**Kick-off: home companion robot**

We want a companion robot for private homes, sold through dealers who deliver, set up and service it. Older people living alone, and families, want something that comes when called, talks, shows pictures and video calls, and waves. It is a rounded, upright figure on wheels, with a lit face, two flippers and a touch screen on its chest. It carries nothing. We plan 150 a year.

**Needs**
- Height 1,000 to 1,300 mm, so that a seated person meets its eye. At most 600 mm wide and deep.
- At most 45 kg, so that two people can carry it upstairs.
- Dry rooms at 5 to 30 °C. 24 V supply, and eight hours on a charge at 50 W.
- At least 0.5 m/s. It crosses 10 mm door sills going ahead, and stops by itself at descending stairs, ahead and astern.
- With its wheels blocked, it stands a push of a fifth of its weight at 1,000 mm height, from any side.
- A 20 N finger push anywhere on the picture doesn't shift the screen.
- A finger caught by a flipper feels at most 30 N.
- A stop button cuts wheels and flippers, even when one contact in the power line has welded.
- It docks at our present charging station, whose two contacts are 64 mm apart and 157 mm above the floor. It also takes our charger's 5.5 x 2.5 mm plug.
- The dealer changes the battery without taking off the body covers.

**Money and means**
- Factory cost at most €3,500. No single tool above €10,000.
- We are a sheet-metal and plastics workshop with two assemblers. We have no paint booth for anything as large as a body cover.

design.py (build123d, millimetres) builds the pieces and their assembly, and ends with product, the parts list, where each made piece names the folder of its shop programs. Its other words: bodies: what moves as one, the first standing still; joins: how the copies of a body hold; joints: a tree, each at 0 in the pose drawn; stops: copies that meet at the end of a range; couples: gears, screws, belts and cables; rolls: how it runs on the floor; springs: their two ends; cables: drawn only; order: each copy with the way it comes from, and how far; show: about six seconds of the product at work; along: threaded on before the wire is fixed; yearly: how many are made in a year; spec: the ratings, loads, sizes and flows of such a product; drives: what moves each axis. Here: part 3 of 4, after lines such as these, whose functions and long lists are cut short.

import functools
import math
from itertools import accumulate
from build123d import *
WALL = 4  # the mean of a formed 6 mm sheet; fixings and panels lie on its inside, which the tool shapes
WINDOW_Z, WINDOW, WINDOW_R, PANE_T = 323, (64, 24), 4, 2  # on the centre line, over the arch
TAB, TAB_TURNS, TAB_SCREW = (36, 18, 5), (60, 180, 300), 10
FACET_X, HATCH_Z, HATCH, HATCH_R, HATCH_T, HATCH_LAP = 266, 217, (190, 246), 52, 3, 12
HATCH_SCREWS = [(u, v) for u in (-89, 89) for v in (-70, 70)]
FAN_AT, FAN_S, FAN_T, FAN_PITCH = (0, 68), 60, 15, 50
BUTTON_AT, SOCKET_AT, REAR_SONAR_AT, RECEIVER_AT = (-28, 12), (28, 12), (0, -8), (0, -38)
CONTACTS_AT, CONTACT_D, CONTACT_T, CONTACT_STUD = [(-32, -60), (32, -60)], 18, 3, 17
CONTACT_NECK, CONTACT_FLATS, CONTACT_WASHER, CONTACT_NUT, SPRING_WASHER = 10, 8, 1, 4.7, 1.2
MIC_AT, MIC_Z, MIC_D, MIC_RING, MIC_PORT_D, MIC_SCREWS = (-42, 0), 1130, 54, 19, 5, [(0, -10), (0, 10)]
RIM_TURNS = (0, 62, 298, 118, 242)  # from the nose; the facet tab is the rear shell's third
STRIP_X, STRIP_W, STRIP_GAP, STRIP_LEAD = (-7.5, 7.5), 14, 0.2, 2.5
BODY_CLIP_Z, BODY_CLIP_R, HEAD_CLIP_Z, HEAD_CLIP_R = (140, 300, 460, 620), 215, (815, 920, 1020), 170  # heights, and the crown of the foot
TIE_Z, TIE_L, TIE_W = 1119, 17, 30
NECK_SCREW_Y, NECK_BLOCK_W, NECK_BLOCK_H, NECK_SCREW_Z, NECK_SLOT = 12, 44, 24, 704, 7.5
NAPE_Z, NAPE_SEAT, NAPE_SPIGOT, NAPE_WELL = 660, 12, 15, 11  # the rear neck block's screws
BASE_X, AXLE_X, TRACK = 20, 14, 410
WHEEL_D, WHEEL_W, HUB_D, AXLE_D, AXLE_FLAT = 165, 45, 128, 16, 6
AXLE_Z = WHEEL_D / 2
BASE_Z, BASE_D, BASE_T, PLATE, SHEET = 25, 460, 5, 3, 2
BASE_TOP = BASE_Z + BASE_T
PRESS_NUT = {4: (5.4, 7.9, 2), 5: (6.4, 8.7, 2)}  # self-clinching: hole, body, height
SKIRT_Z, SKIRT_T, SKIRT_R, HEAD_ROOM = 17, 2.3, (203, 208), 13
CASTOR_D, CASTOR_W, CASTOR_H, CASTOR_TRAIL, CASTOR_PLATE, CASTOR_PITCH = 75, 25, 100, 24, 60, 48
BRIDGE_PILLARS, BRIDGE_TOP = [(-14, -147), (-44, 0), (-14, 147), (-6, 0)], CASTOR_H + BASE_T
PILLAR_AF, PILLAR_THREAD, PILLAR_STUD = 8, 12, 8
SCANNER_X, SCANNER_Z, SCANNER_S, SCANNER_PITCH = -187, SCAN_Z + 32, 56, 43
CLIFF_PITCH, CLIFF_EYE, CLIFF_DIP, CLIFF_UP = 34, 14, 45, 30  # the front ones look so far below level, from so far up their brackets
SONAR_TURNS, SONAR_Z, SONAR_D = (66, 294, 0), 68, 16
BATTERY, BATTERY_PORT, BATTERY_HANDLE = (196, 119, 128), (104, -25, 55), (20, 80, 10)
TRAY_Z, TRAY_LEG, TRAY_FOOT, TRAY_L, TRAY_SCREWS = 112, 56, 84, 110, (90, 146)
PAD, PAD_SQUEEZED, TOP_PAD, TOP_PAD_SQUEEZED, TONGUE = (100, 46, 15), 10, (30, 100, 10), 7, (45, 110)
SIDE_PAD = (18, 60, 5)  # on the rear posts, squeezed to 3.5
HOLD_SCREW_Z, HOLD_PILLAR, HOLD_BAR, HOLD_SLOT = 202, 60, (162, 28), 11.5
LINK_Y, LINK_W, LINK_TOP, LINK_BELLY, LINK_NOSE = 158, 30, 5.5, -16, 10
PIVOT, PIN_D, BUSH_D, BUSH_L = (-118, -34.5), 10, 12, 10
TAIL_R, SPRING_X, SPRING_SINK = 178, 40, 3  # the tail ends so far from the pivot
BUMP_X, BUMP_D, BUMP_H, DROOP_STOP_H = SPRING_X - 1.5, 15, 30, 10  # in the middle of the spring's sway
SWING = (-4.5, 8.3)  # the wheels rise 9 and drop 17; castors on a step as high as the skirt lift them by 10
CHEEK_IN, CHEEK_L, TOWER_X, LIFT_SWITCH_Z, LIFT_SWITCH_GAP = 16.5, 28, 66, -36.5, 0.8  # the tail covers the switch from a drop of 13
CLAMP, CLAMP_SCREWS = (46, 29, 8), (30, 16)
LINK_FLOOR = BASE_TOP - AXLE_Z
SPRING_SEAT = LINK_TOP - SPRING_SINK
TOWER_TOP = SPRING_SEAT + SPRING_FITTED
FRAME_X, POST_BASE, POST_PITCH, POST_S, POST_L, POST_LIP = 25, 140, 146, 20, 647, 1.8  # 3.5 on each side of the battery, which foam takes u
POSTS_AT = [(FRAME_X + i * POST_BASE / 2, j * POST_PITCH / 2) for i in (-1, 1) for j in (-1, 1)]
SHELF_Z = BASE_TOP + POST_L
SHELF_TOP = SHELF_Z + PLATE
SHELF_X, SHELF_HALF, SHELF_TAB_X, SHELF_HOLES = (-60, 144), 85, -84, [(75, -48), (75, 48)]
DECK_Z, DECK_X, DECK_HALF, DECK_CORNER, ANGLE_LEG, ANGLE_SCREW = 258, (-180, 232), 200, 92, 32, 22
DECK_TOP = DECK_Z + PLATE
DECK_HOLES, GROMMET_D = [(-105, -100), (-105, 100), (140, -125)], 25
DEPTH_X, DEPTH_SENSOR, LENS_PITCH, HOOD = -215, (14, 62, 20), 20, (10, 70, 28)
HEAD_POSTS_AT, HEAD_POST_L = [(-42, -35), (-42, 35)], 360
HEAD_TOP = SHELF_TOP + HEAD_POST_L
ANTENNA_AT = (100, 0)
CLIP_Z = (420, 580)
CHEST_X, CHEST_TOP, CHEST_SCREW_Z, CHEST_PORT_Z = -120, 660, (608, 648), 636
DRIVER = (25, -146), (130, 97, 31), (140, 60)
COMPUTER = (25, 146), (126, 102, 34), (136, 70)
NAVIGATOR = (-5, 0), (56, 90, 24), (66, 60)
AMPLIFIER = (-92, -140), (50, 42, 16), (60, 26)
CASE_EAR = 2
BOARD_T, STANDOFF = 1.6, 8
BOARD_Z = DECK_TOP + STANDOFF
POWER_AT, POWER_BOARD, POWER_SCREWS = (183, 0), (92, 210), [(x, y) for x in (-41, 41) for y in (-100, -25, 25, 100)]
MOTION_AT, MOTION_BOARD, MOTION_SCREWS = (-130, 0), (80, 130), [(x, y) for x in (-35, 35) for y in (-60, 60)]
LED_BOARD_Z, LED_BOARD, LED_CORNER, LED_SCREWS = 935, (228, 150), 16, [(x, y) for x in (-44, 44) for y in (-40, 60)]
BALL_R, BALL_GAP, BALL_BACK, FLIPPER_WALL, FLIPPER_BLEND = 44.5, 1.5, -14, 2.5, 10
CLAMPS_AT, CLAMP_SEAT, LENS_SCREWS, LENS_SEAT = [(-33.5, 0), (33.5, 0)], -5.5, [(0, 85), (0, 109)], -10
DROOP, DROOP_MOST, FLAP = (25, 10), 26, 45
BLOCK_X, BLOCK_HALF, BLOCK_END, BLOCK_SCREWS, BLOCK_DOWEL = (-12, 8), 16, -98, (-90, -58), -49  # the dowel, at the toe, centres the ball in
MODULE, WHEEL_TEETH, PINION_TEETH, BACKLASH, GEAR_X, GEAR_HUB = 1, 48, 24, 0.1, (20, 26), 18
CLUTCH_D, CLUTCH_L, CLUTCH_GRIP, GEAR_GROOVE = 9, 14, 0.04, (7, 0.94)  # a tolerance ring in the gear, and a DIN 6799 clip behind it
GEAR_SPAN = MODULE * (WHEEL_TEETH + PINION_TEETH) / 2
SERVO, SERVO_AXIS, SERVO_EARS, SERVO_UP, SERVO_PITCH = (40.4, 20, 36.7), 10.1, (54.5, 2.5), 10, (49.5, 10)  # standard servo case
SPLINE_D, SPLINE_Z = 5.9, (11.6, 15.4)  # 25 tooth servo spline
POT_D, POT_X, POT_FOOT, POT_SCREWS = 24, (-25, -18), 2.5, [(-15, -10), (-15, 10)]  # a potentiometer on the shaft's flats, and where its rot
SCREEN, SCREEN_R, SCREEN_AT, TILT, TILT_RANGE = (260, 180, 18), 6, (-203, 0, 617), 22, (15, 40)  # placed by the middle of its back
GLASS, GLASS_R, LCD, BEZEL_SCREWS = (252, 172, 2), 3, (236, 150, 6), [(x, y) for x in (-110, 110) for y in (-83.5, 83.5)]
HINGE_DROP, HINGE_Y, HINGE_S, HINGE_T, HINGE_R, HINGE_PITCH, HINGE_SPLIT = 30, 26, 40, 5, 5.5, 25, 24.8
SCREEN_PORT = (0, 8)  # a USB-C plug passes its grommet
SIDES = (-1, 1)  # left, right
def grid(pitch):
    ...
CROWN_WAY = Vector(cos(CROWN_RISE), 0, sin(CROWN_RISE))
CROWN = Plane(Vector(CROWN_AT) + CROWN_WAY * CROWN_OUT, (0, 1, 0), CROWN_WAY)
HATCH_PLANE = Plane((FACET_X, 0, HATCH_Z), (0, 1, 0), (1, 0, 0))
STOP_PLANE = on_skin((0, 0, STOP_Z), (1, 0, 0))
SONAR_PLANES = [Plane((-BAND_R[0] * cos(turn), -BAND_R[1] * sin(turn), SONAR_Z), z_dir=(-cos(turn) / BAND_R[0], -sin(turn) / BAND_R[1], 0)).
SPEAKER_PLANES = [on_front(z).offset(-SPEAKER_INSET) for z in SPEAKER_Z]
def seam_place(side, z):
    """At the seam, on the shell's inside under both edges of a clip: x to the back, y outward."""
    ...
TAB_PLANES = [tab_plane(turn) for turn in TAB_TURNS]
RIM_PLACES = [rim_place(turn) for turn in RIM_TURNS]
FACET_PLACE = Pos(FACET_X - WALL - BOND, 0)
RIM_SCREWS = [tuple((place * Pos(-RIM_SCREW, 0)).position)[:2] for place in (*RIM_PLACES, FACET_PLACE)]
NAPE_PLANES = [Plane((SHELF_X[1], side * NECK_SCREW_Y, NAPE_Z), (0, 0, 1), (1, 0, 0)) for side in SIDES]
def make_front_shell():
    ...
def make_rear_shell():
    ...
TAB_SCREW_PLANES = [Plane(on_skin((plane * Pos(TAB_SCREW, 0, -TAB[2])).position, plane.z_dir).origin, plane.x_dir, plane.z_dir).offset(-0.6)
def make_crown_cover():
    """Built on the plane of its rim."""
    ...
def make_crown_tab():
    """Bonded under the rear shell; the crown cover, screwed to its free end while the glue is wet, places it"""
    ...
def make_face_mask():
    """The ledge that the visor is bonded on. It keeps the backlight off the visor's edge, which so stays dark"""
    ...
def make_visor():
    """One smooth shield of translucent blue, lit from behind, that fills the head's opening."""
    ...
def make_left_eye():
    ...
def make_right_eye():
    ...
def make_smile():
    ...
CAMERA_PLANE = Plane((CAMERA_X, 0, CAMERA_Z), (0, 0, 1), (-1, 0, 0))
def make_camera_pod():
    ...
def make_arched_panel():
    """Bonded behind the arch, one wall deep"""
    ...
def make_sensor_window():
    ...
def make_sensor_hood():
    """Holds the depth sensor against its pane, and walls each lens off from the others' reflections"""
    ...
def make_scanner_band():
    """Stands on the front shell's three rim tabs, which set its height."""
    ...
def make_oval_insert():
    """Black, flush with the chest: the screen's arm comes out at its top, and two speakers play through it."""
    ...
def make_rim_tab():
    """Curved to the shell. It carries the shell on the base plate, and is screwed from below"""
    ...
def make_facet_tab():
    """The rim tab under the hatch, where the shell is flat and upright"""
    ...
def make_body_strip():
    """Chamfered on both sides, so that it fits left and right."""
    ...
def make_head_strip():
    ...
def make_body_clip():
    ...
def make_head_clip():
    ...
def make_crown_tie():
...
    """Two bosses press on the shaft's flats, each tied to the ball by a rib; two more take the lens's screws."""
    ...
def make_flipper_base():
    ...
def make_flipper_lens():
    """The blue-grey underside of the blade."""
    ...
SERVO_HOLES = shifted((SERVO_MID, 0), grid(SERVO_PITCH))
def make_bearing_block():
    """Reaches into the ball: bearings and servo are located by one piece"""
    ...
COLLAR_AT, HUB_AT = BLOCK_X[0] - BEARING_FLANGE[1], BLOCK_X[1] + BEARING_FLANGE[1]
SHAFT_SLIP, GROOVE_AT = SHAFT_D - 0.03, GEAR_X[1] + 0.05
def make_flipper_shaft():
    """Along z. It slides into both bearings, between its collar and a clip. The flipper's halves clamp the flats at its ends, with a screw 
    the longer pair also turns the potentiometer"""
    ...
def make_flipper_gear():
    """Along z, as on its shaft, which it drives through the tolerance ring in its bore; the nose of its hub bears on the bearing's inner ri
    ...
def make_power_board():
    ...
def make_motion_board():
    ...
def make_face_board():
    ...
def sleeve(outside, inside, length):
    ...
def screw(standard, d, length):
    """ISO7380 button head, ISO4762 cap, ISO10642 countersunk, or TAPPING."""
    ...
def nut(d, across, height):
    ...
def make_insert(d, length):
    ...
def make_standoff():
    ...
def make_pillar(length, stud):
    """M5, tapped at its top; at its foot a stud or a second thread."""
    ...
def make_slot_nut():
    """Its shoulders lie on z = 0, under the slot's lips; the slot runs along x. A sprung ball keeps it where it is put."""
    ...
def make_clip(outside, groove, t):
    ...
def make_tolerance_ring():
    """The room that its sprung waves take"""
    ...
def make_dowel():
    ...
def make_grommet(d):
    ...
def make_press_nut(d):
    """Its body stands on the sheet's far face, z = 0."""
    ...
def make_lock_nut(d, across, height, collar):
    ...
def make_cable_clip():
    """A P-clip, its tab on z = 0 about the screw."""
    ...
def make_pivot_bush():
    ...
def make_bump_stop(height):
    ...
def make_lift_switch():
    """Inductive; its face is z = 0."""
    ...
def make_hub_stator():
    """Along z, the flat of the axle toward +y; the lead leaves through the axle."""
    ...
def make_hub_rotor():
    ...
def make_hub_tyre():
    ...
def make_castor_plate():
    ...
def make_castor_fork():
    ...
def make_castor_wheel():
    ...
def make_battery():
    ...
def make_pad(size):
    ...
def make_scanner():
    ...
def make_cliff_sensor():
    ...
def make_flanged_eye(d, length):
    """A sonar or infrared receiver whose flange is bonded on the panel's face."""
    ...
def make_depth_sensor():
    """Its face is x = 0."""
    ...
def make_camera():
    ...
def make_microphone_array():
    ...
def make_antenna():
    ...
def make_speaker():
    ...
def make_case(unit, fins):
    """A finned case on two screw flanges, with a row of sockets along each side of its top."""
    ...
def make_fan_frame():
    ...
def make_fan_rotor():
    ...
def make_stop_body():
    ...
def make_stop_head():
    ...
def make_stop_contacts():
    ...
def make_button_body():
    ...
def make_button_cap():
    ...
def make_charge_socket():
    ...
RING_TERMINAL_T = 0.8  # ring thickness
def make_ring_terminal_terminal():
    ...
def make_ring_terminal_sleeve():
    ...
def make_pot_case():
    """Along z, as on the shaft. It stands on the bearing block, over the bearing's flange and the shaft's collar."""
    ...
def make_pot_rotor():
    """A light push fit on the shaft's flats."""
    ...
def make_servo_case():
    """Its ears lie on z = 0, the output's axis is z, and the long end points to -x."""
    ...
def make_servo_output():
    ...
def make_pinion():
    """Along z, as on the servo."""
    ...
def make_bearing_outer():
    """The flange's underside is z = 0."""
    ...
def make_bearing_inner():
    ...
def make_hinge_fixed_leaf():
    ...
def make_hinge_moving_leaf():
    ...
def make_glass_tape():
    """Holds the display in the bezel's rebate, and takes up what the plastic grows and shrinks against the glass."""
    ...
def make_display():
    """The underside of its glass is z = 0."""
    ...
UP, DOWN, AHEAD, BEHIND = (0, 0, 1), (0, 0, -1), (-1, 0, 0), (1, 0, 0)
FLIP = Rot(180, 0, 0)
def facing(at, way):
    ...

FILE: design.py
def on_level(places, z, way=UP):
    return [facing((x, y, z), way) for x, y in places]


def on_hatch(places, z=HATCH_T):
    return [HATCH_PLANE.location * Pos(u, v, z) for u, v in places]


def each(places, *inside):
    return [place * there for place in places for there in inside]


CASTORS = [Location((x, y, CASTOR_H), (0, 0, 180)) for x, y in CASTORS_AT]
CLIFFS = each(CLIFF_BRACKETS, CLIFF_TAB) + REAR_CLIFFS
BODY_CLIPS, HEAD_CLIPS = [[seam_place(side, z) for side in SIDES for z in heights] for heights in (BODY_CLIP_Z, HEAD_CLIP_Z)]
LINKS = [Pos(AXLE_X, side * LINK_Y, AXLE_Z) for side in SIDES]
MOTORS = [Plane((AXLE_X, side * TRACK / 2, AXLE_Z), (side, 0, 0), (0, -side, 0)).location for side in SIDES]
PINS = [link * facing((PIVOT[0], side * (CHEEK_IN + PLATE), PIVOT[1]), (0, side, 0)) for link, side in zip(LINKS, SIDES)]
SWITCHES = each(LINKS, facing((PIVOT[0] + TAIL_R + LIFT_SWITCH_GAP, 0, LIFT_SWITCH_Z), BEHIND))
SLOTS = [place * Plane((0, 0, -ANGLE_SCREW), (0, 0, 1), (1, 0, 0)).location for place in ANGLE_PLACES]
SLOTS += [Plane((POST_FRONT, side * POST_PITCH / 2, z), (0, 0, 1), AHEAD).location for side in SIDES for z in CHEST_SCREW_Z]
HOLDS = [Plane((POST_BACK, side * POST_PITCH / 2, HOLD_SCREW_Z), (0, 0, 1), BEHIND).location for side in SIDES]
CLIPS = [Plane((POST_BACK - POST_S, side * POST_PITCH / 2, z), (0, 0, side), AHEAD).location for side in SIDES for z in CLIP_Z]
ON_SHAFT = Plane.YZ.location
FLIPPERS = [place * Rot(-droop, 0, 0) for place, droop in zip(SHOULDER_PLACES, DROOP)]
SHAFTS = each(FLIPPERS, ON_SHAFT)
POTS = each(SHOULDER_PLACES, ON_SHAFT)
SERVOS = each(SHOULDER_PLACES, Pos(BLOCK_X[1], -GEAR_SPAN, 0) * ON_SHAFT)
PINIONS = [servo * Rot(0, 0, droop * WHEEL_TEETH / PINION_TEETH) for servo, droop in zip(SERVOS, DROOP)]
BEARINGS = each(SHOULDER_PLACES, facing((BLOCK_X[0], 0, 0), AHEAD), facing((BLOCK_X[1], 0, 0), BEHIND))
FIXED_LEAVES = [Location(HINGE_AT + (0, side * HINGE_Y, 0), (0, 180, 0)) for side in SIDES]
MOVING_LEAVES = each(FIXED_LEAVES, Rot(0, TILT - 90, 0))
ON_SCREEN = SCREEN_PLANE.location
LEAF_SCREW = HINGE_T - HINGE_R
FAN_HOLES = shifted(FAN_AT, grid((FAN_PITCH, FAN_PITCH)))
NECK_FRONT = [facing((SHELF_TAB_X, side * NECK_SCREW_Y, NECK_SCREW_Z), BEHIND) for side in SIDES]
LED_POSTS = [LED_PLANE.location * Pos(x, y) for x, y in LED_SCREWS]

BUMP_STOPS, DROOP_STOPS = each(LINKS, facing((BUMP_X, 0, TOWER_TOP), DOWN)), each(LINKS, facing((BUMP_X, 0, LINK_FLOOR + PLATE), UP))
STUDS = [place * Rot(0, 0, 90 - 90 * side) * FLIP for place, side in zip(on_hatch(CONTACTS_AT, 0), SIDES)]  # on the hatch's inside, x outward
STUD_WASHERS, INNER_NUTS, TERMINALS, SPRING_WASHERS, OUTER_NUTS = [each(STUDS, Pos(0, 0, z)) for z in (0, *accumulate((CONTACT_WASHER, CONTACT_NUT, RING_TERMINAL_T, SPRING_WASHER)))]

# Screws by their job: standard, diameter, length, seats. Those that go into tapped metal have a nylon locking patch, which their names leave out
SCREWS = {
    "Castor screw": ("ISO7380", 6, 8, each(CASTORS, *on_level(grid((CASTOR_PITCH, CASTOR_PITCH)), -2, DOWN))),
    "Bridge screw": ("ISO7380", 5, 12, on_level(BRIDGE_HOLES, BASE_Z, DOWN) + on_level([at for at in BRIDGE_HOLES if at not in SCANNER_FEET], BRIDGE_TOP)),
    "Bracket screw": ("ISO7380", 5, 10, on_level(BRACKET_HOLES, BASE_Z, DOWN)),
    "Clamp screw": ("ISO4762", 5, 40, each(LINKS, *on_level(grid(CLAMP_SCREWS), AXLE_FLAT + CLAMP[2]))),
    "Tray screw": ("ISO7380", 5, 8, on_level(TRAY_HOLES, BASE_TOP + SHEET)),
    "Scanner screw": ("ISO7380", 3, 10, on_level(SCANNER_HOLES, SCANNER_Z + SHEET)),
    "Scanner bracket screw": ("ISO7380", 5, 16, on_level(SCANNER_FEET, BRIDGE_TOP + SHEET)),
    "Cliff screw": ("ISO7380", 3, 6, each(CLIFFS, *on_level([(0, side * CLIFF_PITCH / 2) for side in SIDES], 2))),
    "Cliff bracket screw": ("ISO7380", 3, 6, on_level(CLIFF_FOOT_HOLES, BRIDGE_TOP + PLATE)),
    "Post screw": ("ISO7380", 5, 16, on_level(POSTS_AT, BASE_Z, DOWN) + on_level(POSTS_AT, SHELF_TOP) + on_level(HEAD_POSTS_AT, SHELF_Z, DOWN) + on_level(HEAD_POSTS_AT, HEAD_TOP + PLATE)),
    "Frame screw": ("ISO7380", 5, 12, each(SLOTS, Pos(0, 0, PLATE))),
    "Slot screw": ("ISO7380", 5, 8, each(CLIPS, Pos(0, 0, PLATE))),
    "Battery screw": ("ISO7380", 5, 12, each(HOLDS, Pos(0, 0, HOLD_PILLAR + PLATE))),
    "Deck screw": ("ISO7380", 5, 8, on_level(DECK_SCREWS, DECK_TOP)),
    "Case screw": ("ISO7380", 4, 8, on_level(CASE_SCREWS, DECK_TOP + CASE_EAR)),
    "Board screw": ("ISO7380", 3, 6, on_level(BOARD_SCREWS, BOARD_Z + BOARD_T) + each(LED_POSTS, Pos(0, 0, BOARD_T))),
    "Microphone screw": ("TAPPING", 2.9, 9.5, on_level(shifted(MIC_AT, MIC_SCREWS), MIC_Z - BOARD_T, DOWN)),
    "Block screw": ("ISO7380", 5, 12, on_level(BLOCK_HOLES, SHELF_Z, DOWN)),
    "Servo screw": ("ISO7380", 3, 10, each(SHOULDER_PLACES, *[facing((BLOCK_X[1] + SERVO_EARS[1], y, z), BEHIND) for y, z in SERVO_HOLES])),
    "Pot screw": ("ISO7380", 3, 8, each(SHOULDER_PLACES, *[facing((BLOCK_X[0] - POT_FOOT, y, z), AHEAD) for y, z in POT_SCREWS])),
    "Pinion screw": ("ISO7380", 3, 6, each(PINIONS, Pos(0, 0, GEAR_X[1] - BLOCK_X[1]))),
    "Flipper screw": ("TAPPING", 2.9, 19, each(FLIPPERS, *on_level(CLAMPS_AT, CLAMP_SEAT, DOWN), *on_level(LENS_SCREWS, LENS_SEAT, DOWN))),
    "Hinge screw": ("ISO10642", 4, 10, each(FIXED_LEAVES, *[Pos(-HINGE_PITCH / 2, side * HINGE_PITCH / 2, LEAF_SCREW) for side in SIDES])
                    + each(MOVING_LEAVES, *[Pos(HINGE_PITCH / 2, side * HINGE_PITCH / 2, LEAF_SCREW) for side in SIDES])),
    "Bezel screw": ("TAPPING", 2.9, 13, each([ON_SCREEN], *on_level(BEZEL_SCREWS, 0, DOWN))),
    "Arm screw": ("ISO7380", 4, 8, [facing((POST_FRONT, y, z), BEHIND) for y, z in ARM_SCREWS]),
    "Front neck screw": ("ISO7380", 4, 10, each(NECK_FRONT, Pos(0, 0, PLATE))),

    "Rear neck screw": ("ISO7380", 4, 20, [plane.offset(NAPE_SEAT).location for plane in NAPE_PLANES]),
    "Tie screw": ("ISO4762", 4, 25, [facing((STRIP_X[1] + TIE_L, 0, TIE_Z), BEHIND)]),
    "Rim screw": ("ISO7380", 4, 16, on_level(RIM_SCREWS, BASE_Z - SKIRT_T, DOWN)),
    "Fan screw": ("ISO7380", 4, 25, on_hatch(FAN_HOLES)),
    "Hatch screw": ("ISO7380", 3, 8, on_hatch(HATCH_SCREWS)),
    "Crown screw": ("ISO10642", 3, 8, [plane.location * Pos(0, 0, -0.04) for plane in TAB_SCREW_PLANES]),
}


def behind_seats(seats, grip, d, *hosts):
    """A press nut so far behind each seat; the hosts share them in equal runs."""
    return [(d, hosts[n * len(hosts) // len(seats)], seat * Pos(0, 0, -grip) * FLIP) for n, seat in enumerate(seats)]


SEATS = {job: seats for job, (*size, seats) in SCREWS.items()}
NUT_SITES = [*behind_seats(SEATS["Bracket screw"], BASE_T + PLATE, 5, "Link bracket-1", "Link bracket-2"),
             *behind_seats(SEATS["Deck screw"], 2 * PLATE, 5, *[f"Deck angle-{n}" for n in range(1, 5)]),
             *[site for stops in (BUMP_STOPS, DROOP_STOPS) for site in behind_seats(stops, PLATE, 4, "Link bracket-1", "Link bracket-2")],
             *behind_seats(SEATS["Case screw"], CASE_EAR + PLATE, 4, "Deck-1"),
             *behind_seats(SEATS["Hinge screw"][4:], HINGE_T + PLATE, 4, "Screen back-1"),
             *behind_seats(SEATS["Rear neck screw"], NAPE_SEAT + PLATE, 4, "Shoulder plate-1")]
PRESS_NUTS = [(f"Press nut M{d}-{n}", *site[1:]) for d in PRESS_NUT for n, site in enumerate([site for site in NUT_SITES if site[0] == d], 1)]


def press_nuts(d):
    return copies(make_press_nut(d), [place for size, host, place in NUT_SITES if size == d])


def screws(job):
    *size, seats = SCREWS[job]
    return [seat * screw(*size) for seat in seats]


def copies(piece, places):
    return [place * piece for place in places]


if __name__ == "__main__":
    assembly = Compound(children=[
        Location() * make_front_shell(),  # Front shell-1
        Location() * make_rear_shell(),  # Rear shell-1
        CROWN.location * make_crown_cover(),  # Crown cover-1
        *copies(make_crown_tab(), [plane.location for plane in TAB_PLANES]),  # Crown tab
        Location() * make_crown_tie(),  # Crown tie-1
        Location() * make_face_mask(),  # Face mask-1
        Location() * make_visor(),  # Visor-1
        Location() * make_left_eye(),  # Left eye-1
        Location() * make_right_eye(),  # Right eye-1
        Location() * make_smile(),  # Smile-1
        Location() * make_camera_pod(),  # Camera pod-1
        CAMERA_PLANE.location * make_camera(),  # Camera-1
        Location() * make_arched_panel(),  # Arched panel-1
        Location() * make_sensor_window(),  # Sensor window-1
        Location() * make_sensor_hood(),  # Sensor hood-1
        Location() * make_scanner_band(),  # Scanner band-1
        Location() * make_oval_insert(),  # Oval insert-1
        *copies(make_speaker(), [plane.location for plane in SPEAKER_PLANES]),  # Speaker
        *copies(make_flanged_eye(SONAR_D, 16), [plane.location for plane in SONAR_PLANES] + on_hatch([REAR_SONAR_AT])),  # Sonar
        *copies(make_rim_tab(), RIM_PLACES),  # Rim tab
        FACET_PLACE * make_facet_tab(),  # Facet tab-1
        *copies(make_body_strip(), [Location(), Rot(0, 0, 180)]),  # Body strip
        Location() * make_head_strip(),  # Head strip-1
        *copies(make_body_clip(), BODY_CLIPS),  # Body clip
        *copies(make_head_clip(), HEAD_CLIPS),  # Head clip
        Location() * make_front_neck_block(),  # Front neck block-1
        Location() * make_rear_neck_block(),  # Rear neck block-1
        *copies(make_insert(4, 8), NECK_FRONT + [facing((STRIP_X[1], 0, TIE_Z), BEHIND)] + on_level(RIM_SCREWS, BASE_TOP, DOWN)),  # Insert M4
        *copies(make_insert(3, 4), on_hatch(HATCH_SCREWS, 0) + [plane * Pos(TAB_SCREW, 0, -0.6) for plane in TAB_PLANES]),  # Insert M3
        STOP_PLANE.location * make_stop_body(),  # Stop button body-1
        STOP_PLANE.location * make_stop_head(),  # Stop button head-1
        STOP_PLANE.location * Pos(0, 0, -WALL - 6.6) * sleeve(29, 22, 6),  # Stop button nut-1
        STOP_PLANE.location * make_stop_contacts(),  # Stop button contacts-1
        HATCH_PLANE.location * make_hatch(),  # Hatch-1
        on_hatch([FAN_AT], 0)[0] * FLIP * make_fan_frame(),  # Fan frame-1
        on_hatch([FAN_AT], 0)[0] * FLIP * make_fan_rotor(),  # Fan rotor-1
        *copies(make_lock_nut(4, 7, 3.2, 5), each(on_hatch(FAN_HOLES, -FAN_T), FLIP)),  # Fan nut
        on_hatch([BUTTON_AT])[0] * make_button_body(),  # Power button body-1
        on_hatch([BUTTON_AT])[0] * make_button_cap(),  # Power button cap-1
        on_hatch([BUTTON_AT], 0)[0] * FLIP * nut(19, 22, 3),  # Power button nut-1
        on_hatch([SOCKET_AT])[0] * make_charge_socket(),  # Charge socket-1
        on_hatch([SOCKET_AT], 0)[0] * FLIP * nut(12, 14, 4.3),  # Charge socket nut-1
        on_hatch([RECEIVER_AT])[0] * make_flanged_eye(10, 14),  # Dock receiver-1
        *copies(make_dock_contact(), on_hatch(CONTACTS_AT)),  # Dock contact
        *copies(sleeve(15, 5.3, CONTACT_WASHER), STUD_WASHERS),  # Contact washer
        *copies(nut(5, 8, CONTACT_NUT), INNER_NUTS + OUTER_NUTS),  # Contact nut
        *copies(make_ring_terminal_terminal(), TERMINALS),  # Ring terminal
        *copies(make_ring_terminal_sleeve(), TERMINALS),  # Terminal sleeve
        *copies(sleeve(9.2, 5.1, SPRING_WASHER), SPRING_WASHERS),  # Spring washer
        Pos(0, 0, BASE_Z) * make_base_plate(),  # Base plate-1
        Location() * make_skirt(),  # Skirt-1
        *copies(make_pillar(CASTOR_H - BASE_TOP, False), on_level(BRIDGE_HOLES, BASE_TOP)),  # Bridge pillar
        *copies(make_castor_bridge(), BRIDGES),  # Castor bridge
        *copies(make_castor_plate(), CASTORS),  # Castor plate
        *copies(make_castor_fork(), CASTORS),  # Castor fork
        *copies(make_castor_wheel(), CASTORS),  # Castor wheel
        *copies(make_link_bracket(), LINKS),  # Link bracket
        *copies(make_swing_link(), LINKS),  # Swing link
        Pos(AXLE_X, 0, AXLE_Z + LINK_BELLY) * make_axle_beam(),  # Axle beam-1
        *copies(make_pivot_bush(), each(LINKS, *[facing((PIVOT[0], side * LINK_W / 2, PIVOT[1]), (0, side, 0)) for side in SIDES])),  # Pivot bush
        *copies(make_pivot_pin(), PINS),  # Pivot pin
        *copies(make_clip(16, PIN_GROOVE[0], 1), each(PINS, Pos(0, 0, -PIN_GRIP - 1.05))),  # Pin clip
        *copies(make_wheel_spring(), each(LINKS, Pos(SPRING_X, 0, SPRING_SEAT))),  # Wheel spring
        *copies(make_bump_stop(BUMP_H), BUMP_STOPS),  # Bump stop
        *copies(make_bump_stop(DROOP_STOP_H), DROOP_STOPS),  # Droop stop
        *copies(make_lift_switch(), SWITCHES),  # Lift switch
        *copies(nut(8, 13, 4), each(LINKS, facing((TOWER_X + PLATE, 0, LIFT_SWITCH_Z), BEHIND))),  # Switch nut
        *copies(make_axle_clamp(), each(LINKS, Pos(0, 0, AXLE_FLAT))),  # Axle clamp
        *copies(make_hub_stator(), MOTORS),  # Hub stator
        *copies(make_hub_rotor(), MOTORS),  # Hub rotor
        *copies(make_hub_tyre(), MOTORS),  # Tyre
        Pos(SCANNER_X, 0, SCANNER_Z) * FLIP * make_scanner(),  # Scanner-1
        Location() * make_scanner_bracket(),  # Scanner bracket-1
        *copies(make_cliff_bracket(), CLIFF_BRACKETS),  # Cliff bracket
        *copies(make_cliff_sensor(), CLIFFS),  # Cliff sensor
        Location() * make_battery_tray(),  # Battery tray-1
        Pos(BATTERY_X, 0, TRAY_Z) * make_battery(),  # Battery-1
        Pos(HOLD_X, 0, PAD_Z) * Plane.YZ.location * make_pad(PAD),  # Battery pad-1
        Pos(HOLD_X - TONGUE[0] + TOP_PAD[0] / 2, 0, TONGUE_Z) * make_pad(TOP_PAD),  # Top pad-1
        *copies(make_pad(SIDE_PAD), [Plane((POSTS_AT[-1][0], side * (POST_PITCH - POST_S) / 2, TRAY_Z + BATTERY[2] / 2), BEHIND, (0, side, 0)).location for side in SIDES]),  # Side pad
        *copies(make_pillar(HOLD_PILLAR, True), HOLDS),  # Clamp pillar
        Location() * make_battery_clamp(),  # Battery clamp-1
        *copies(make_post(), [Pos(x, y, BASE_TOP) for x, y in POSTS_AT]),  # Post
        *copies(make_slot_nut(), each(SLOTS + HOLDS + CLIPS, Pos(0, 0, -POST_LIP))),  # Slot nut
        *copies(make_deck_angle(), ANGLE_PLACES),  # Deck angle
        Location() * make_deck(),  # Deck-1
        *copies(make_grommet(GROMMET_D), on_level(DECK_HOLES, DECK_Z) + on_level(SHELF_HOLES, SHELF_Z) + [facing((POST_FRONT, 0, CHEST_PORT_Z), AHEAD)]),  # Grommet
        *copies(make_cable_clip(), CLIPS),  # Cable clip
        Pos(*DRIVER[0], DECK_TOP) * make_case(DRIVER, 9),  # Wheel driver-1
        Pos(*COMPUTER[0], DECK_TOP) * make_case(COMPUTER, 11),  # Computer-1
        Pos(*NAVIGATOR[0], DECK_TOP) * make_case(NAVIGATOR, 9),  # Navigator-1
        Pos(*AMPLIFIER[0], DECK_TOP) * make_case(AMPLIFIER, 2),  # Amplifier-1
        *copies(make_standoff(), on_level(BOARD_SCREWS, DECK_TOP) + each(LED_POSTS, Pos(0, 0, -STANDOFF))),  # Standoff
        Pos(*POWER_AT, BOARD_Z) * make_power_board(),  # Power board-1
        Pos(*MOTION_AT, BOARD_Z) * make_motion_board(),  # Motion board-1
        Pos(DEPTH_X, 0, WINDOW_Z) * make_depth_sensor(),  # Depth sensor-1
        Location() * make_chest_bracket(),  # Chest bracket-1
        Location() * make_shoulder_plate(),  # Shoulder plate-1
        Pos(*ANTENNA_AT, SHELF_TOP) * make_antenna(),  # Antenna-1
        facing((*ANTENNA_AT, SHELF_Z), DOWN) * nut(6, 10, 3),  # Antenna nut-1
        *copies(make_head_post(), [Pos(x, y, SHELF_TOP) for x, y in HEAD_POSTS_AT]),  # Head post
        Location() * make_head_bracket(),  # Head bracket-1
        LED_PLANE.location * make_face_board(),  # Face board-1
        Location() * make_microphone_seat(),  # Microphone seat-1
        Pos(*MIC_AT, MIC_Z) * make_microphone_array(),  # Microphone array-1
        *copies(make_bearing_block(), SHOULDER_PLACES),  # Bearing block
        *copies(make_dowel(), on_level(DOWEL_HOLES, SHELF_Z)),  # Dowel
        *copies(make_bearing_outer(), BEARINGS),  # Bearing outer ring
        *copies(make_bearing_inner(), BEARINGS),  # Bearing inner ring
        *copies(make_flipper_shaft(), SHAFTS),  # Flipper shaft
        *copies(make_flipper_gear(), SHAFTS),  # Flipper gear
        *copies(make_tolerance_ring(), each(SHAFTS, Pos(0, 0, (HUB_AT + GEAR_X[1] - CLUTCH_L) / 2))),  # Tolerance ring
        *copies(make_clip(14, GEAR_GROOVE[0], 0.9), each(SHAFTS, Pos(0, 0, GROOVE_AT + 0.02))),  # Gear clip
        *copies(make_pot_case(), POTS),  # Pot case
        *copies(make_pot_rotor(), SHAFTS),  # Pot rotor
        *copies(make_servo_case(), SERVOS),  # Servo case
        *copies(make_servo_output(), PINIONS),  # Servo output
        *copies(make_pinion(), PINIONS),  # Pinion
        *copies(make_flipper_top(), FLIPPERS),  # Flipper top
        *copies(make_flipper_base(), FLIPPERS),  # Flipper base
        *copies(make_flipper_lens(), FLIPPERS),  # Flipper lens
        Pos(HINGE_AT) * make_screen_arm(),  # Screen arm-1
        *copies(make_hinge_fixed_leaf(), FIXED_LEAVES),  # Hinge fixed leaf
        *copies(make_hinge_moving_leaf(), MOVING_LEAVES),  # Hinge moving leaf
        ON_SCREEN * make_screen_back(),  # Screen back-1
        ON_SCREEN * Pos(SCREEN_PORT) * make_grommet(GROMMET_D),  # Screen grommet-1
        ON_SCREEN * Pos(0, 0, PLATE) * make_screen_bezel(),  # Screen bezel-1
        ON_SCREEN * Pos(0, 0, SCREEN[2] - BEZEL_REBATE) * make_glass_tape(),  # Glass tape-1
        ON_SCREEN * Pos(0, 0, SCREEN[2] - GLASS[2]) * make_display(),  # Display-1
        *press_nuts(4),  # Press nut M4
        *press_nuts(5),  # Press nut M5
        *screws("Castor screw"),  # Castor screw
        *screws("Bridge screw"),  # Bridge screw
        *screws("Bracket screw"),  # Bracket screw
        *screws("Clamp screw"),  # Clamp screw
        *screws("Tray screw"),  # Tray screw
        *screws("Scanner screw"),  # Scanner screw
        *screws("Scanner bracket screw"),  # Scanner bracket screw
        *screws("Cliff screw"),  # Cliff screw
        *screws("Cliff bracket screw"),  # Cliff bracket screw
        *screws("Post screw"),  # Post screw
        *screws("Frame screw"),  # Frame screw
        *screws("Slot screw"),  # Slot screw
        *screws("Battery screw"),  # Battery screw
        *screws("Deck screw"),  # Deck screw
        *screws("Case screw"),  # Case screw
        *screws("Board screw"),  # Board screw
        *screws("Microphone screw"),  # Microphone screw
        *screws("Block screw"),  # Block screw
        *screws("Servo screw"),  # Servo screw
        *screws("Pot screw"),  # Pot screw
        *screws("Pinion screw"),  # Pinion screw
        *screws("Flipper screw"),  # Flipper screw
        *screws("Hinge screw"),  # Hinge screw
        *screws("Bezel screw"),  # Bezel screw
        *screws("Arm screw"),  # Arm screw
        *screws("Front neck screw"),  # Front neck screw
        *screws("Rear neck screw"),  # Rear neck screw
        *screws("Tie screw"),  # Tie screw
        *screws("Rim screw"),  # Rim screw
        *screws("Fan screw"),  # Fan screw
        *screws("Hatch screw"),  # Hatch screw
        *screws("Crown screw"),  # Crown screw
    ])


# ================================================================ Product

def made(material, finish):
    return {"material": material, "finish": finish}


def bought(name, material, finish, grams, *threads):
    return {"bought": name, "material": material, "finish": finish, "grams": grams, **({"threads": list(threads)} if threads else {})}


def thread(male, d, pitch, start, end, at=(0, 0)):
    return {"male": male, "d": d, "pitch": pitch, "from": [*at, start], "to": [*at, end]}


WHITE, BLACK, COATED = "#f4f4f6 plastic", "black plastic", "black paint"
MADE = {
    "Front shell": made("ABS", WHITE), "Rear shell": made("ABS", WHITE), "Crown cover": made("ABS", WHITE), "Hatch": made("ABS", WHITE),
    "Face mask": made("ABS", "#0e1626 plastic"), "Visor": made("PC", "#3f7cb2 plastic"),
    "Left eye": made("resin", "#c4e6ff plastic"), "Right eye": made("resin", "#c4e6ff plastic"), "Smile": made("resin", "#c4e6ff plastic"),
    "Camera pod": made("PA12", "#f4f4f6 paint"), "Arched panel": made("PC", "#6b6a6e plastic"), "Sensor window": made("PC", BLACK), "Scanner band": made("PC", BLACK),
    "Oval insert": made("resin", BLACK), "Skirt": made("ABS", "#26262a plastic"),
    "Crown tab": made("PA12", "white plastic"), "Crown tie": made("PA12", "white plastic"), "Rim tab": made("PA12", BLACK),
    "Front neck block": made("PA12", "white plastic"), "Rear neck block": made("PA12", "white plastic"), "Microphone seat": made("PA12", "white plastic"),
    "Body strip": made("ABS", WHITE), "Head strip": made("ABS", WHITE), "Dock contact": made("brass C360", "nickel"),
    "Base plate": made("mild steel S235", COATED), "Castor bridge": made("mild steel S235", COATED), "Link bracket": made("mild steel S235", COATED),
    "Swing link": made("aluminium 6061-T6", "aluminium"), "Axle clamp": made("mild steel S235", "zinc steel"), "Pivot pin": made("stainless steel 303", "stainless steel"),
    "Wheel spring": made("spring steel", "steel"), "Battery tray": made("mild steel S235", COATED), "Battery clamp": made("mild steel S235", COATED),
    "Scanner bracket": made("mild steel S235", COATED),
    "Post": made("aluminium 6063-T6", "aluminium"), "Head post": made("aluminium 6063-T6", "aluminium"), "Deck angle": made("mild steel S235", "zinc steel"),
    "Deck": made("aluminium 5052-H32", "aluminium"), "Shoulder plate": made("aluminium 5052-H32", "aluminium"), "Head bracket": made("aluminium 5052-H32", "aluminium"),
    "Chest bracket": made("mild steel S235", COATED), "Screen arm": made("structural steel S355", COATED),
    "Screen back": made("aluminium 5052-H32", "#c9c9ce paint"), "Screen bezel": made("ABS", "#c9c9ce paint"),
    "Bearing block": made("aluminium 6061-T6", "aluminium"), "Flipper shaft": made("stainless steel 303", "stainless steel"), "Flipper gear": made("aluminium 7075-T6", "aluminium"),
    "Flipper top": made("ABS", WHITE), "Flipper base": made("ABS", WHITE), "Flipper lens": made("resin", "#8fa6bd plastic"),
    "Power board": made("FR4", "green"), "Motion board": made("FR4", "green"), "Face board": made("FR4", "white"),
    **{clip: {**made("ABS", WHITE), "flexible": True} for clip in ("Body clip", "Head clip")}, "Sensor hood": made("PA12", BLACK), "Cliff bracket": made("mild steel S235", "zinc steel"),
    "Axle beam": made("mild steel S235", "zinc steel"), "Facet tab": made("PA12", BLACK),
}
HUB_MOTOR = "brushless hub motor 6.5 inch, 24 V 150 W, 4 N m, with Hall sensors and 1024 line encoder"
CASTOR = "apparatus swivel castor, black, top plate 60 x 60, 75 x 25 rubber, trail 24, 100 high, 60 kg"
SERVO_NAME = "metal-geared continuous-rotation servo, 40 x 20 case, 6 V, 2 N m at 2.2 A"
POT = "hollow-shaft potentiometer 24 mm, 10 kohm, for an 8 mm shaft with 6 mm flats"
HINGE = "friction torque hinge 40 x 40, 1.5 N m"
STOP = "mushroom stop button for a 22 mm hole, latching, 2 NC, 24 V 3 A"
BUTTON = "on-off push button for a 19 mm hole, latching, 24 V 5 A"
SOCKET = "charging socket for a 5.5 x 2.5 barrel plug, M12 x 1, with break contact, 30 V 5 A"
FAN = "axial fan 60 x 60 x 15, 12 V, 28 m3/h"
TERMINAL = "crimp ring terminal M5, blue, 1.5-2.5 mm2"
BEARING = "flanged ball bearing F688ZZ, 8 x 16 x 5"
BOUGHT = {
    "Hub stator": bought(HUB_MOTOR, "steel", "steel", 1500), "Hub rotor": bought(HUB_MOTOR, "aluminium", "dark grey paint", 1000), "Tyre": bought(HUB_MOTOR, "rubber", "black rubber", 400),
    "Castor plate": bought(CASTOR, "zinc steel", COATED, 86), "Castor fork": bought(CASTOR, "zinc steel", COATED, 125), "Castor wheel": bought(CASTOR, "rubber", "black rubber", 92),
    "Pivot bush": bought("flanged plain bush 10 x 12 x 10, flange 18, plastic", "filled pa6 with solid lubricant", "dark grey plastic", 0.7),
    "Pin clip": {"bought": "DIN6799 8"}, "Gear clip": {"bought": "DIN6799 7"},
    "Tolerance ring": {**bought("tolerance ring 8 x 9 x 14, lined, as a torque limiter that slips at 1 N m", "stainless spring steel 301", "stainless steel", 0.7), "flexible": True},
    "Bridge pillar": bought("hexagon standoff M5 x 70, female-female, 8 across flats, steel", "mild steel", "zinc steel", 27,
                            thread(False, 5, 0.8, 0, PILLAR_THREAD), thread(False, 5, 0.8, CASTOR_H - BASE_TOP, CASTOR_H - BASE_TOP - PILLAR_THREAD)),
    "Clamp pillar": bought("hexagon spacer M5 x 60 with an 8 mm stud, 8 across flats, steel", "mild steel", "zinc steel", 25,
                           thread(True, 5, 0.8, 0, -PILLAR_STUD), thread(False, 5, 0.8, HOLD_PILLAR, HOLD_PILLAR - PILLAR_THREAD)),
    "Bump stop": bought("rubber bump stop 15 x 30, M4 stud", "rubber", "black rubber", 9, thread(True, 4, 0.7, 0, -6)),
    "Droop stop": bought("rubber bump stop 15 x 10, M4 stud", "rubber", "black rubber", 4, thread(True, 4, 0.7, 0, -6)),
    "Lift switch": bought("inductive proximity switch M8 x 1, NPN, 5 to 30 V, 4 mm on steel, 1.6 on aluminium", "nickel brass", "nickel", 12, thread(True, 8, 1, 0, 30)),
    "Switch nut": {"bought": "ISO4035 M8x1"},
    "Battery": bought("lithium iron phosphate battery 24 V 20 Ah, 30 A, with protection board and thermistor", "ABS", "blue plastic", 4800),
    "Battery pad": bought("self-adhesive foam pad 46 x 100 x 15", "foam", "black", 9), "Top pad": bought("self-adhesive foam pad 30 x 100 x 10", "foam", "black", 4),
    "Side pad": bought("self-adhesive foam pad 18 x 60 x 5, with a slippery face", "foam", "black", 0.7),
    "Scanner": bought("laser scanner, 360 deg, 12 m, 5 V 1.2 W", "ABS", BLACK, 110, *[thread(False, 3, 0.5, 0, 9, at) for at in grid((SCANNER_PITCH, SCANNER_PITCH))]),
    "Cable clip": bought("nylon cable clip, P shape, for a 17 mm bundle, M5", "PA6", BLACK, 2),
    "Cliff sensor": bought("infrared cliff sensor, narrow beam, 20 to 300 mm, 5 V", "ABS", BLACK, 6),
    "Sonar": bought("ultrasonic range sensor 16 mm, 5 V", "ABS", BLACK, 9),
    "Dock receiver": bought("infrared dock receiver 10 mm, 5 V", "PC", BLACK, 3),
    "Depth sensor": bought("time-of-flight depth camera, USB, 5 V 1.5 W", "aluminium", BLACK, 35),
    "Camera": bought("wide-angle barrel camera 12 mm with a flat and an 8 mm lens, 120 x 80 deg, USB, 5 V 0.5 W", "aluminium", BLACK, 10),
    "Microphone array": bought("six-microphone array, USB, 5 V 0.5 W", "FR4", "black", 25),
    "Antenna": bought("Wi-Fi stub antenna 108 mm, M6 stud", "ABS", BLACK, 12, thread(True, 6, 1, 0, -8)),
    "Speaker": bought("loudspeaker 36 mm, 4 ohm, 3 W", "zinc steel", "black", 28),
    "Wheel driver": bought("dual hub motor driver, 24 V, 2 x 15 A, 30 A peak, CAN, with position hold, and dynamic brake on loss of supply", "aluminium", "dark grey paint", 450),
    "Computer": bought("fanless ARM computer, 12 V 12 W", "aluminium", "black paint", 480),
    "Navigator": bought("laser navigation module with inertial unit, 12 V 4 W", "aluminium", "blue paint", 130),
    "Amplifier": bought("stereo amplifier module, 12 V, 2 x 3 W", "aluminium", "aluminium", 35),
    "Display": bought("11 inch touch display, USB-C, 5 W", "glass", "#eef0f2 plastic", 380),
    "Glass tape": bought("double-sided acrylic foam tape, 6 x 0.5, off the roll", "foam", "grey", 2),
    "Fan frame": bought(FAN, "pbt, glass-filled", BLACK, 24), "Fan rotor": bought(FAN, "pbt, glass-filled", "dark grey plastic", 17),
    "Stop button body": bought(STOP, "pa6", BLACK, 14, thread(True, 22, 1.5, -13, -0.5)), "Stop button head": bought(STOP, "pa6", "red plastic", 9),
    "Stop button nut": bought(STOP, "pa6", "grey plastic", 4, thread(False, 22, 1.5, 0, 6)), "Stop button contacts": bought(STOP, "pa6", "grey plastic", 28),
    "Power button body": bought(BUTTON, "stainless steel 304", "stainless steel", 22, thread(True, 19, 1, 0, -16)), "Power button cap": bought(BUTTON, "stainless steel 304", "stainless steel", 4),
    "Power button nut": bought(BUTTON, "nickel brass", "nickel", 4, thread(False, 19, 1, 0, 3)),
    "Charge socket": bought(SOCKET, "pa6, glass-filled", BLACK, 3, thread(True, 12, 1, -14, 0)), "Charge socket nut": bought(SOCKET, "nickel brass", "nickel", 2, thread(False, 12, 1, 0, 4.3)),
    "Servo case": bought(SERVO_NAME, "pa6, glass-filled", BLACK, 59), "Servo output": bought(SERVO_NAME, "brass", "brass", 1.2, thread(False, 3, 0.5, SPLINE_Z[1], SPLINE_Z[1] - 5)),
    "Pot case": bought(POT, "pbt, glass-filled", BLACK, 7), "Pot rotor": bought(POT, "acetal", "white plastic", 1),
    "Pinion": bought("servo gear, module 1, 24 teeth, 25 tooth spline", "brass", "brass", 21),
    "Bearing outer ring": bought(BEARING, "bearing steel", "steel", 2.4), "Bearing inner ring": bought(BEARING, "bearing steel", "steel", 1.6),
    "Hinge fixed leaf": bought(HINGE, "zinc die-cast", COATED, 38), "Hinge moving leaf": bought(HINGE, "zinc die-cast", COATED, 27),
    "Slot nut": bought("T-slot nut with sprung ball for 20 x 20 profile, slot 6, M5", "mild steel", "zinc steel", 3, thread(False, 5, 0.8, 1, -3.4)),
    "Grommet": bought("rubber grommet for a 25 mm hole, 3 mm panel", "rubber", "black rubber", 3),
    "Screen grommet": bought("rubber grommet for a 25 mm hole, 3 mm panel", "rubber", "black rubber", 3),
    "Standoff": bought("brass board pillar M3 x 8, male and female", "brass", "brass", 1.8, thread(True, 3, 0.5, 0, -6), thread(False, 3, 0.5, STANDOFF, STANDOFF - 6)),
    "Insert M4": {"bought": "INSERT M4x8"}, "Insert M3": {"bought": "INSERT M3x4"}, "Dowel": {"bought": "ISO2338 4x10"},
    "Fan nut": {"bought": "ISO10511 M4"}, "Contact nut": {"bought": "ISO4032 M5"}, "Antenna nut": {"bought": "ISO4035 M6"},
    "Contact washer": bought("large or penny washer ISO7093 M5, 15 x 1, zinc steel", "mild steel", "zinc steel", 1.2),
    "Spring washer": bought("spring lock washer M5, DIN 127 B, 5.1 x 9.2 x 1.2", "zinc steel", "zinc steel", 0.4),
    "Ring terminal": bought(TERMINAL, "copper, tinned", "tin", 0.76), "Terminal sleeve": bought(TERMINAL, "pvc", "blue plastic", 0.09),
    **{f"Press nut M{d}": {"bought": f"CLINCH M{d}"} for d in PRESS_NUT},
    **{job: {"bought": f"{standard} {'M' * (standard != 'TAPPING')}{d}x{length}"} for job, (standard, d, length, seats) in SCREWS.items()},
}

def named(piece, *numbers):
    return [f"{piece}-{n}" for n in numbers]


def row(piece, count, first=1):
    return named(piece, *range(first, first + count))


def share(piece, count, k):
    """The copies of the k-th of several like units that take so many each."""
    return row(piece, count, (k - 1) * count + 1)


def put(way, travel, *names):
    return {"put": list(names), "from": tuple(way), "travel": travel}


def way_of(place):
    return place.z_axis.direction


def drive(job, names=None, sunk=4):
    """Steps that drive these screws, those that point one way together."""
    length, seats = SCREWS[job][2:]
    ways = {}
    for name in names or row(job, len(seats)):
        ways.setdefault(tuple(round(v, 5) for v in way_of(seats[int(name.rpartition("-")[2]) - 1])), []).append(name)
    return [put(way, length + sunk, *together) for way, together in ways.items()]


def group(name, way, travel, *steps):
    return [{"group": name, "steps": list(steps)}, put(way, travel, "@" + name)]


UNITS = [(1, -1, "left"), (2, 1, "right")]
ACROSS = (0, 1, 0)


def nuts_into(host):
    """Steps that set this copy's press nuts, those on one face together."""
    ways = {}
    for name, there, place in PRESS_NUTS:
        if there == host:
            ways.setdefault(tuple(round(v, 5) for v in way_of(place)), []).append(name)
    return [put(way, 4, *names) for way, names in ways.items()]


def nutted(host, way, travel):
    return group(host.lower(), way, travel, put(UP, 10, host), *nuts_into(host))


def castor_steps(k):
    return group(f"castors {k}", UP, 120, put(UP, 10, f"Castor bridge-{k}"),
                 *[put(DOWN, 60, f"Castor plate-{n}", f"Castor fork-{n}", f"Castor wheel-{n}") for n in (2 * k - 1, 2 * k)], *drive("Castor screw", share("Castor screw", 8, k)))


def cliff_steps(k):
    return group(f"cliff {k}", UP, 70, put(UP, 10, f"Cliff bracket-{k}"), put(way_of(CLIFFS[k - 1]), 20, f"Cliff sensor-{k}"), *drive("Cliff screw", share("Cliff screw", 2, k)))


def wheel_steps(k, side, hand):
    out, inward = (0, side, 0), (0, -side, 0)
    return [*group(f"{hand} suspension", out, 60, put(UP, 10, f"Link bracket-{k}"), *nuts_into(f"Link bracket-{k}"),
                   put(DOWN, 8, f"Bump stop-{k}"), {"put": [f"Wheel spring-{k}"], "path": [(0, 0, -32), (0, 50, 0)]}, put(UP, 7, f"Droop stop-{k}"),
                   {"group": f"{hand} link", "steps": [put(UP, 10, f"Swing link-{k}"), put((0, -1, 0), 15, f"Pivot bush-{2 * k - 1}"), put(ACROSS, 15, f"Pivot bush-{2 * k}")]},
                   {"put": [f"@{hand} link"], "path": [(0, 0, -SPRING_SINK), (-220, 0, 0)]},
                   put(out, 50, f"Pivot pin-{k}"), put(-PINS[k - 1].x_axis.direction, 20, f"Pin clip-{k}"), put(BEHIND, 20, f"Lift switch-{k}"), put(BEHIND, 30, f"Switch nut-{k}")),
            put(UP, 30, f"Hub stator-{k}", f"Hub rotor-{k}", f"Tyre-{k}"), put(inward, 50, f"Axle clamp-{k}"), *drive("Clamp screw", share("Clamp screw", 4, k))]


def flipper_steps(k, side, hand):
    along, blade_way = Vector(side, 0, 0), FLIPPERS[k - 1].y_axis.direction
    return group(f"{hand} shoulder", UP, 30, put(UP, 10, f"Bearing block-{k}"), put(DOWN, 12, f"Dowel-{k}"),
                 put(-along, 10, f"Bearing outer ring-{2 * k - 1}", f"Bearing inner ring-{2 * k - 1}"), put(along, 10, f"Bearing outer ring-{2 * k}", f"Bearing inner ring-{2 * k}"),
                 put(along, 40, f"Servo case-{k}", f"Servo output-{k}"), *drive("Servo screw", share("Servo screw", 4, k)),
                 put(-along, 60, f"Flipper shaft-{k}"), put(-along, 35, f"Pot case-{k}", f"Pot rotor-{k}"), *drive("Pot screw", share("Pot screw", 2, k)),
                 *group(f"{hand} gear", along, 35, put(UP, 10, f"Flipper gear-{k}"), put(along, 20, f"Tolerance ring-{k}")),
                 put(-SHAFTS[k - 1].x_axis.direction, 20, f"Gear clip-{k}"),
                 put(along, 12, f"Pinion-{k}"), *drive("Pinion screw", [f"Pinion screw-{k}"]))


def blade_steps(k):
    up = way_of(FLIPPERS[k - 1])
    return [put(up, 50, f"Flipper top-{k}"), put(-up, 50, f"Flipper base-{k}"), put(-up, 30, f"Flipper lens-{k}"), *drive("Flipper screw", share("Flipper screw", 4, k), BALL_R)]


RIM_TABS = [*row("Rim tab", len(RIM_TURNS)), "Facet tab-1"]  # three in the front shell, three in the rear


def rim_steps(*numbers):
    places = [*RIM_PLACES, FACET_PLACE]
    return [step for n in numbers for step in group(f"rim {n}", -places[n - 1].x_axis.direction, 20, put(UP, 10, RIM_TABS[n - 1]), put(DOWN, 12, f"Insert M4-{n + 3}"))]


SCREEN_WAY = SCREEN_PLANE.z_dir
SEAM_CLIPS = row("Body clip", len(BODY_CLIPS)) + row("Head clip", len(HEAD_CLIPS))
ORDER = [
    {"put": ["Base plate-1"]},
    put(UP, 20, *row("Cliff sensor", 3, 5)), *drive("Cliff screw", row("Cliff screw", 6, 9)),
    *group("swing frame", UP, 200, put(UP, 10, "Axle beam-1"), *[step for unit in UNITS for step in wheel_steps(*unit)]), *drive("Bracket screw"),
    put(UP, 20, *row("Bridge pillar", 8)), *drive("Bridge screw", row("Bridge screw", 8)),
    *castor_steps(1), *castor_steps(2), *drive("Bridge screw", row("Bridge screw", 6, 9)),
    *group("scanner", UP, 60, put(UP, 10, "Scanner bracket-1"), put(DOWN, 50, "Scanner-1"), *drive("Scanner screw")), *drive("Scanner bracket screw"),
    *[step for k in range(1, 5) for step in cliff_steps(k)], *drive("Cliff bracket screw"),
    put(UP, 90, "Battery tray-1"), *drive("Tray screw"),
    put(UP, 150, *row("Post", 4)), *drive("Post screw", row("Post screw", 4)), *[put((0, -side, 0), 10, f"Side pad-{k}") for k, side, hand in UNITS],
    put(UP, 520, *row("Slot nut", 2, 9)), put(BEHIND, 12, *row("Clamp pillar", 2)), put(UP, 500, *row("Slot nut", 4)),
    *[step for n, place in enumerate(ANGLE_PLACES, 1) for step in nutted(f"Deck angle-{n}", place.x_axis.direction, 30)], *drive("Frame screw", row("Frame screw", 4)),
    *nutted("Deck-1", UP, 470), *drive("Deck screw"), put(UP, 20, *row("Grommet", 3)),
    *[put(UP, 280, *named("Slot nut", n, n + 2)) for n in (11, 12)], put(AHEAD, 30, *row("Cable clip", 4)), *drive("Slot screw"),
    put(UP, 50, "Wheel driver-1", "Computer-1", "Navigator-1", "Amplifier-1"), *drive("Case screw"),
    put(UP, 20, *row("Standoff", len(BOARD_SCREWS))), put(UP, 30, "Power board-1", "Motion board-1"), *drive("Board screw", row("Board screw", len(BOARD_SCREWS))),
    put(UP, 90, *named("Slot nut", 5, 7)), put(UP, 50, *named("Slot nut", 6, 8)), put(AHEAD, 40, "Chest bracket-1"), *drive("Frame screw", row("Frame screw", 4, 5)), put(AHEAD, 20, "Grommet-6"),
    *group("shoulders", UP, 40, put(UP, 10, "Shoulder plate-1"), *nuts_into("Shoulder plate-1"), put(UP, 20, *row("Grommet", 2, 4)), put(UP, 20, "Antenna-1"), put(DOWN, 12, "Antenna nut-1"),
           *[step for unit in UNITS for step in flipper_steps(*unit)], *drive("Block screw"),
           put(UP, 60, *row("Head post", 2)), *drive("Post screw", row("Post screw", 2, 9))),
    *drive("Post screw", row("Post screw", 4, 5)),
    put(UP, 30, "Head bracket-1"), *drive("Post screw", row("Post screw", 2, 11)),
    put(AHEAD, 20, *row("Standoff", 4, len(BOARD_SCREWS) + 1)), put(AHEAD, 30, "Face board-1"), *drive("Board screw", row("Board screw", 4, len(BOARD_SCREWS) + 1)),
    *blade_steps(1), *blade_steps(2),
    *group("front", AHEAD, 300, put(UP, 10, "Front shell-1"), *rim_steps(1, 2, 3), put(BEHIND, 200, "Face mask-1"),
           *group("face", AHEAD, 120, put(UP, 10, "Visor-1"), put(BEHIND, 70, "Left eye-1", "Right eye-1", "Smile-1")),
           put(AHEAD, 30, "Camera pod-1"), put(BEHIND, 60, "Camera-1"),
           put(BEHIND, 260, "Arched panel-1", "Sensor window-1"), *group("depth", BEHIND, 30, put(UP, 10, "Sensor hood-1"), put(BEHIND, 20, "Depth sensor-1")),
           *group("band", BEHIND, 260, put(UP, 10, "Scanner band-1"), *[put(plane.z_dir, 25, f"Sonar-{n}") for n, plane in enumerate(SONAR_PLANES, 1)]),
           *group("oval", BEHIND, 220, put(UP, 10, "Oval insert-1"), *[put(-plane.z_dir, 25, f"Speaker-{n}") for n, plane in enumerate(SPEAKER_PLANES, 1)]),
           *group("neck", BEHIND, 30, put(UP, 10, "Front neck block-1"), put(BEHIND, 12, *row("Insert M4", 2))),
           *group("microphones", DOWN, 30, put(UP, 10, "Microphone seat-1"), put(DOWN, 10, "Microphone array-1"), *drive("Microphone screw")),
           put(BEHIND, 20, *row("Body strip", 2)), put(BEHIND, 20, "Head strip-1"), put(BEHIND, 12, "Insert M4-3")),
    *drive("Front neck screw"), put(DOWN, 60, "Skirt-1"), *drive("Rim screw", row("Rim screw", 3)),
    *group("screen", AHEAD, 160, put(UP, 10, "Screen back-1"), *nuts_into("Screen back-1"), put(-SCREEN_WAY, 10, "Screen grommet-1"),
           *group("bezel", SCREEN_WAY, 30, put(UP, 10, "Screen bezel-1"), put(SCREEN_WAY, 10, "Glass tape-1"), put(SCREEN_WAY, 30, "Display-1")), *drive("Bezel screw"),
           *[put(-SCREEN_WAY, 30, f"Hinge fixed leaf-{k}", f"Hinge moving leaf-{k}") for k in (1, 2)], *drive("Hinge screw", row("Hinge screw", 4, 5)),
           {"put": ["Screen arm-1"], "path": [(0, 0, 0.2), (60, 0, 0)]}, *drive("Hinge screw", row("Hinge screw", 4))),
    *drive("Arm screw"),
    *group("rear", BEHIND, 320, put(UP, 10, "Rear shell-1"), put(BEHIND, 10, *row("Insert M3", 4)), put(AHEAD, 40, *SEAM_CLIPS, "Crown tie-1", "Rear neck block-1"), *rim_steps(4, 5, 6),
           *[step for n, plane in enumerate(TAB_PLANES, 1) for step in group(f"tab {n}", -plane.z_dir, 30, put(UP, 10, f"Crown tab-{n}"), put(plane.z_dir, 10, f"Insert M3-{n + 4}"))],
           put(STOP_PLANE.z_dir, 30, "Stop button body-1", "Stop button head-1"), put(-STOP_PLANE.z_dir, 20, "Stop button nut-1"), put(-STOP_PLANE.z_dir, 20, "Stop button contacts-1")),
    *drive("Rim screw", row("Rim screw", 3, 4)), *drive("Rear neck screw", sunk=20), *drive("Tie screw"), put(CROWN_WAY, 40, "Crown cover-1"), *drive("Crown screw"),
    put(BEHIND, 350, "Battery-1"),
    *group("battery clamp", BEHIND, 180, put(UP, 10, "Battery clamp-1"), put(AHEAD, 10, "Battery pad-1"), put(DOWN, 10, "Top pad-1")), *drive("Battery screw"),
    *group("hatch", BEHIND, 60, put(UP, 10, "Hatch-1"), put(AHEAD, 30, "Fan frame-1", "Fan rotor-1"), *drive("Fan screw"), put(AHEAD, 15, *row("Fan nut", 4)),
           put(BEHIND, 50, "Power button body-1", "Power button cap-1"), put(BEHIND, 30, "Charge socket-1", "Sonar-4", "Dock receiver-1", *row("Dock contact", 2)),
           put(AHEAD, 45, "Power button nut-1", "Charge socket nut-1"),
           *[put(AHEAD, 20, *names) for k in (1, 2) for names in ([f"Contact washer-{k}"], [f"Contact nut-{k}"], [f"Ring terminal-{k}", f"Terminal sleeve-{k}"], [f"Spring washer-{k}"], [f"Contact nut-{k + 2}"])]),
    *drive("Hatch screw"),
]

BONDED = {"Front shell-1": ["Face mask-1", "Camera pod-1", "Arched panel-1", "Sensor window-1", "Scanner band-1", "Oval insert-1", "Microphone seat-1", "Front neck block-1", "Head strip-1", *row("Body strip", 2), *RIM_TABS[:3]],
          "Rear shell-1": ["Rear neck block-1", "Crown tie-1", *row("Crown tab", 3), *RIM_TABS[3:], *SEAM_CLIPS],
          "Visor-1": ["Face mask-1", "Left eye-1", "Right eye-1", "Smile-1"], "Camera pod-1": ["Camera-1"], "Oval insert-1": row("Speaker", 2), "Sensor hood-1": ["Sensor window-1", "Depth sensor-1"],
          "Scanner band-1": row("Sonar", 3), "Hatch-1": ["Sonar-4", "Dock receiver-1"], "Glass tape-1": ["Screen bezel-1", "Display-1"], "Battery clamp-1": ["Battery pad-1", "Top pad-1"],
          **{f"Post-{k + 2}": [f"Side pad-{k}"] for k in (1, 2)},
          **{f"Flipper shaft-{k}": share("Bearing inner ring", 2, k) for k in (1, 2)}}  # a slip fit, with retaining compound
SNAPPED = [*zip(SEAM_CLIPS, [f"Body strip-{1 + (place.position.Y < 0)}" for place in BODY_CLIPS] + ["Head strip-1"] * len(HEAD_CLIPS))]
PRESSED = [*[(name, host) for name, host, place in PRESS_NUTS],
           *zip(row("Insert M4", 9), ["Front neck block-1", "Front neck block-1", "Head strip-1", *RIM_TABS]), *zip(row("Pot rotor", 2), row("Flipper shaft", 2)),
           *zip(row("Insert M3", 7), ["Rear shell-1"] * 4 + row("Crown tab", 3)), *zip(row("Dowel", 2), row("Bearing block", 2)),
           *[(name, f"{host}-{k}") for piece, host in (("Pivot bush", "Swing link"), ("Bearing outer ring", "Bearing block")) for k in (1, 2) for name in share(piece, 2, k)],
           *[(f"Tolerance ring-{k}", f"{host}-{k}") for host in ("Flipper gear", "Flipper shaft") for k in (1, 2)]]

BODIES = {"body": ["Base plate-1"],
          "swing frame": ["Axle beam-1", *row("Swing link", 2), *row("Axle clamp", 2), *row("Hub stator", 2), *row("Pivot bush", 4), *row("Clamp screw", 8)],
          "screen": ["Screen back-1", "Screen bezel-1", "Screen grommet-1", "Glass tape-1", "Display-1", *row("Bezel screw", 4), *row("Hinge moving leaf", 2), *row("Hinge screw", 4, 5),
                     *[name for name, host, place in PRESS_NUTS if host == "Screen back-1"]]}
JOINTS = [{"name": "swing", "type": "hinge", "on": "body", "moves": "swing frame", "at": LINKS[0].position + (PIVOT[0], 0, PIVOT[1]), "axis": ACROSS, "range": list(SWING)},
          {"name": "screen tilt", "type": "hinge", "on": "body", "moves": "screen", "at": HINGE_AT, "axis": ACROSS, "range": [limit - TILT for limit in TILT_RANGE],
           "holds_by": ["Hinge fixed leaf-1", "Hinge moving leaf-1"]}]
STOPS = [{"joint": "screen tilt", "at": limit - TILT, "between": ["Screen back-1", "Screen arm-1"]} for limit in TILT_RANGE]
DRIVES, COUPLES, SPRINGS = [], [], []
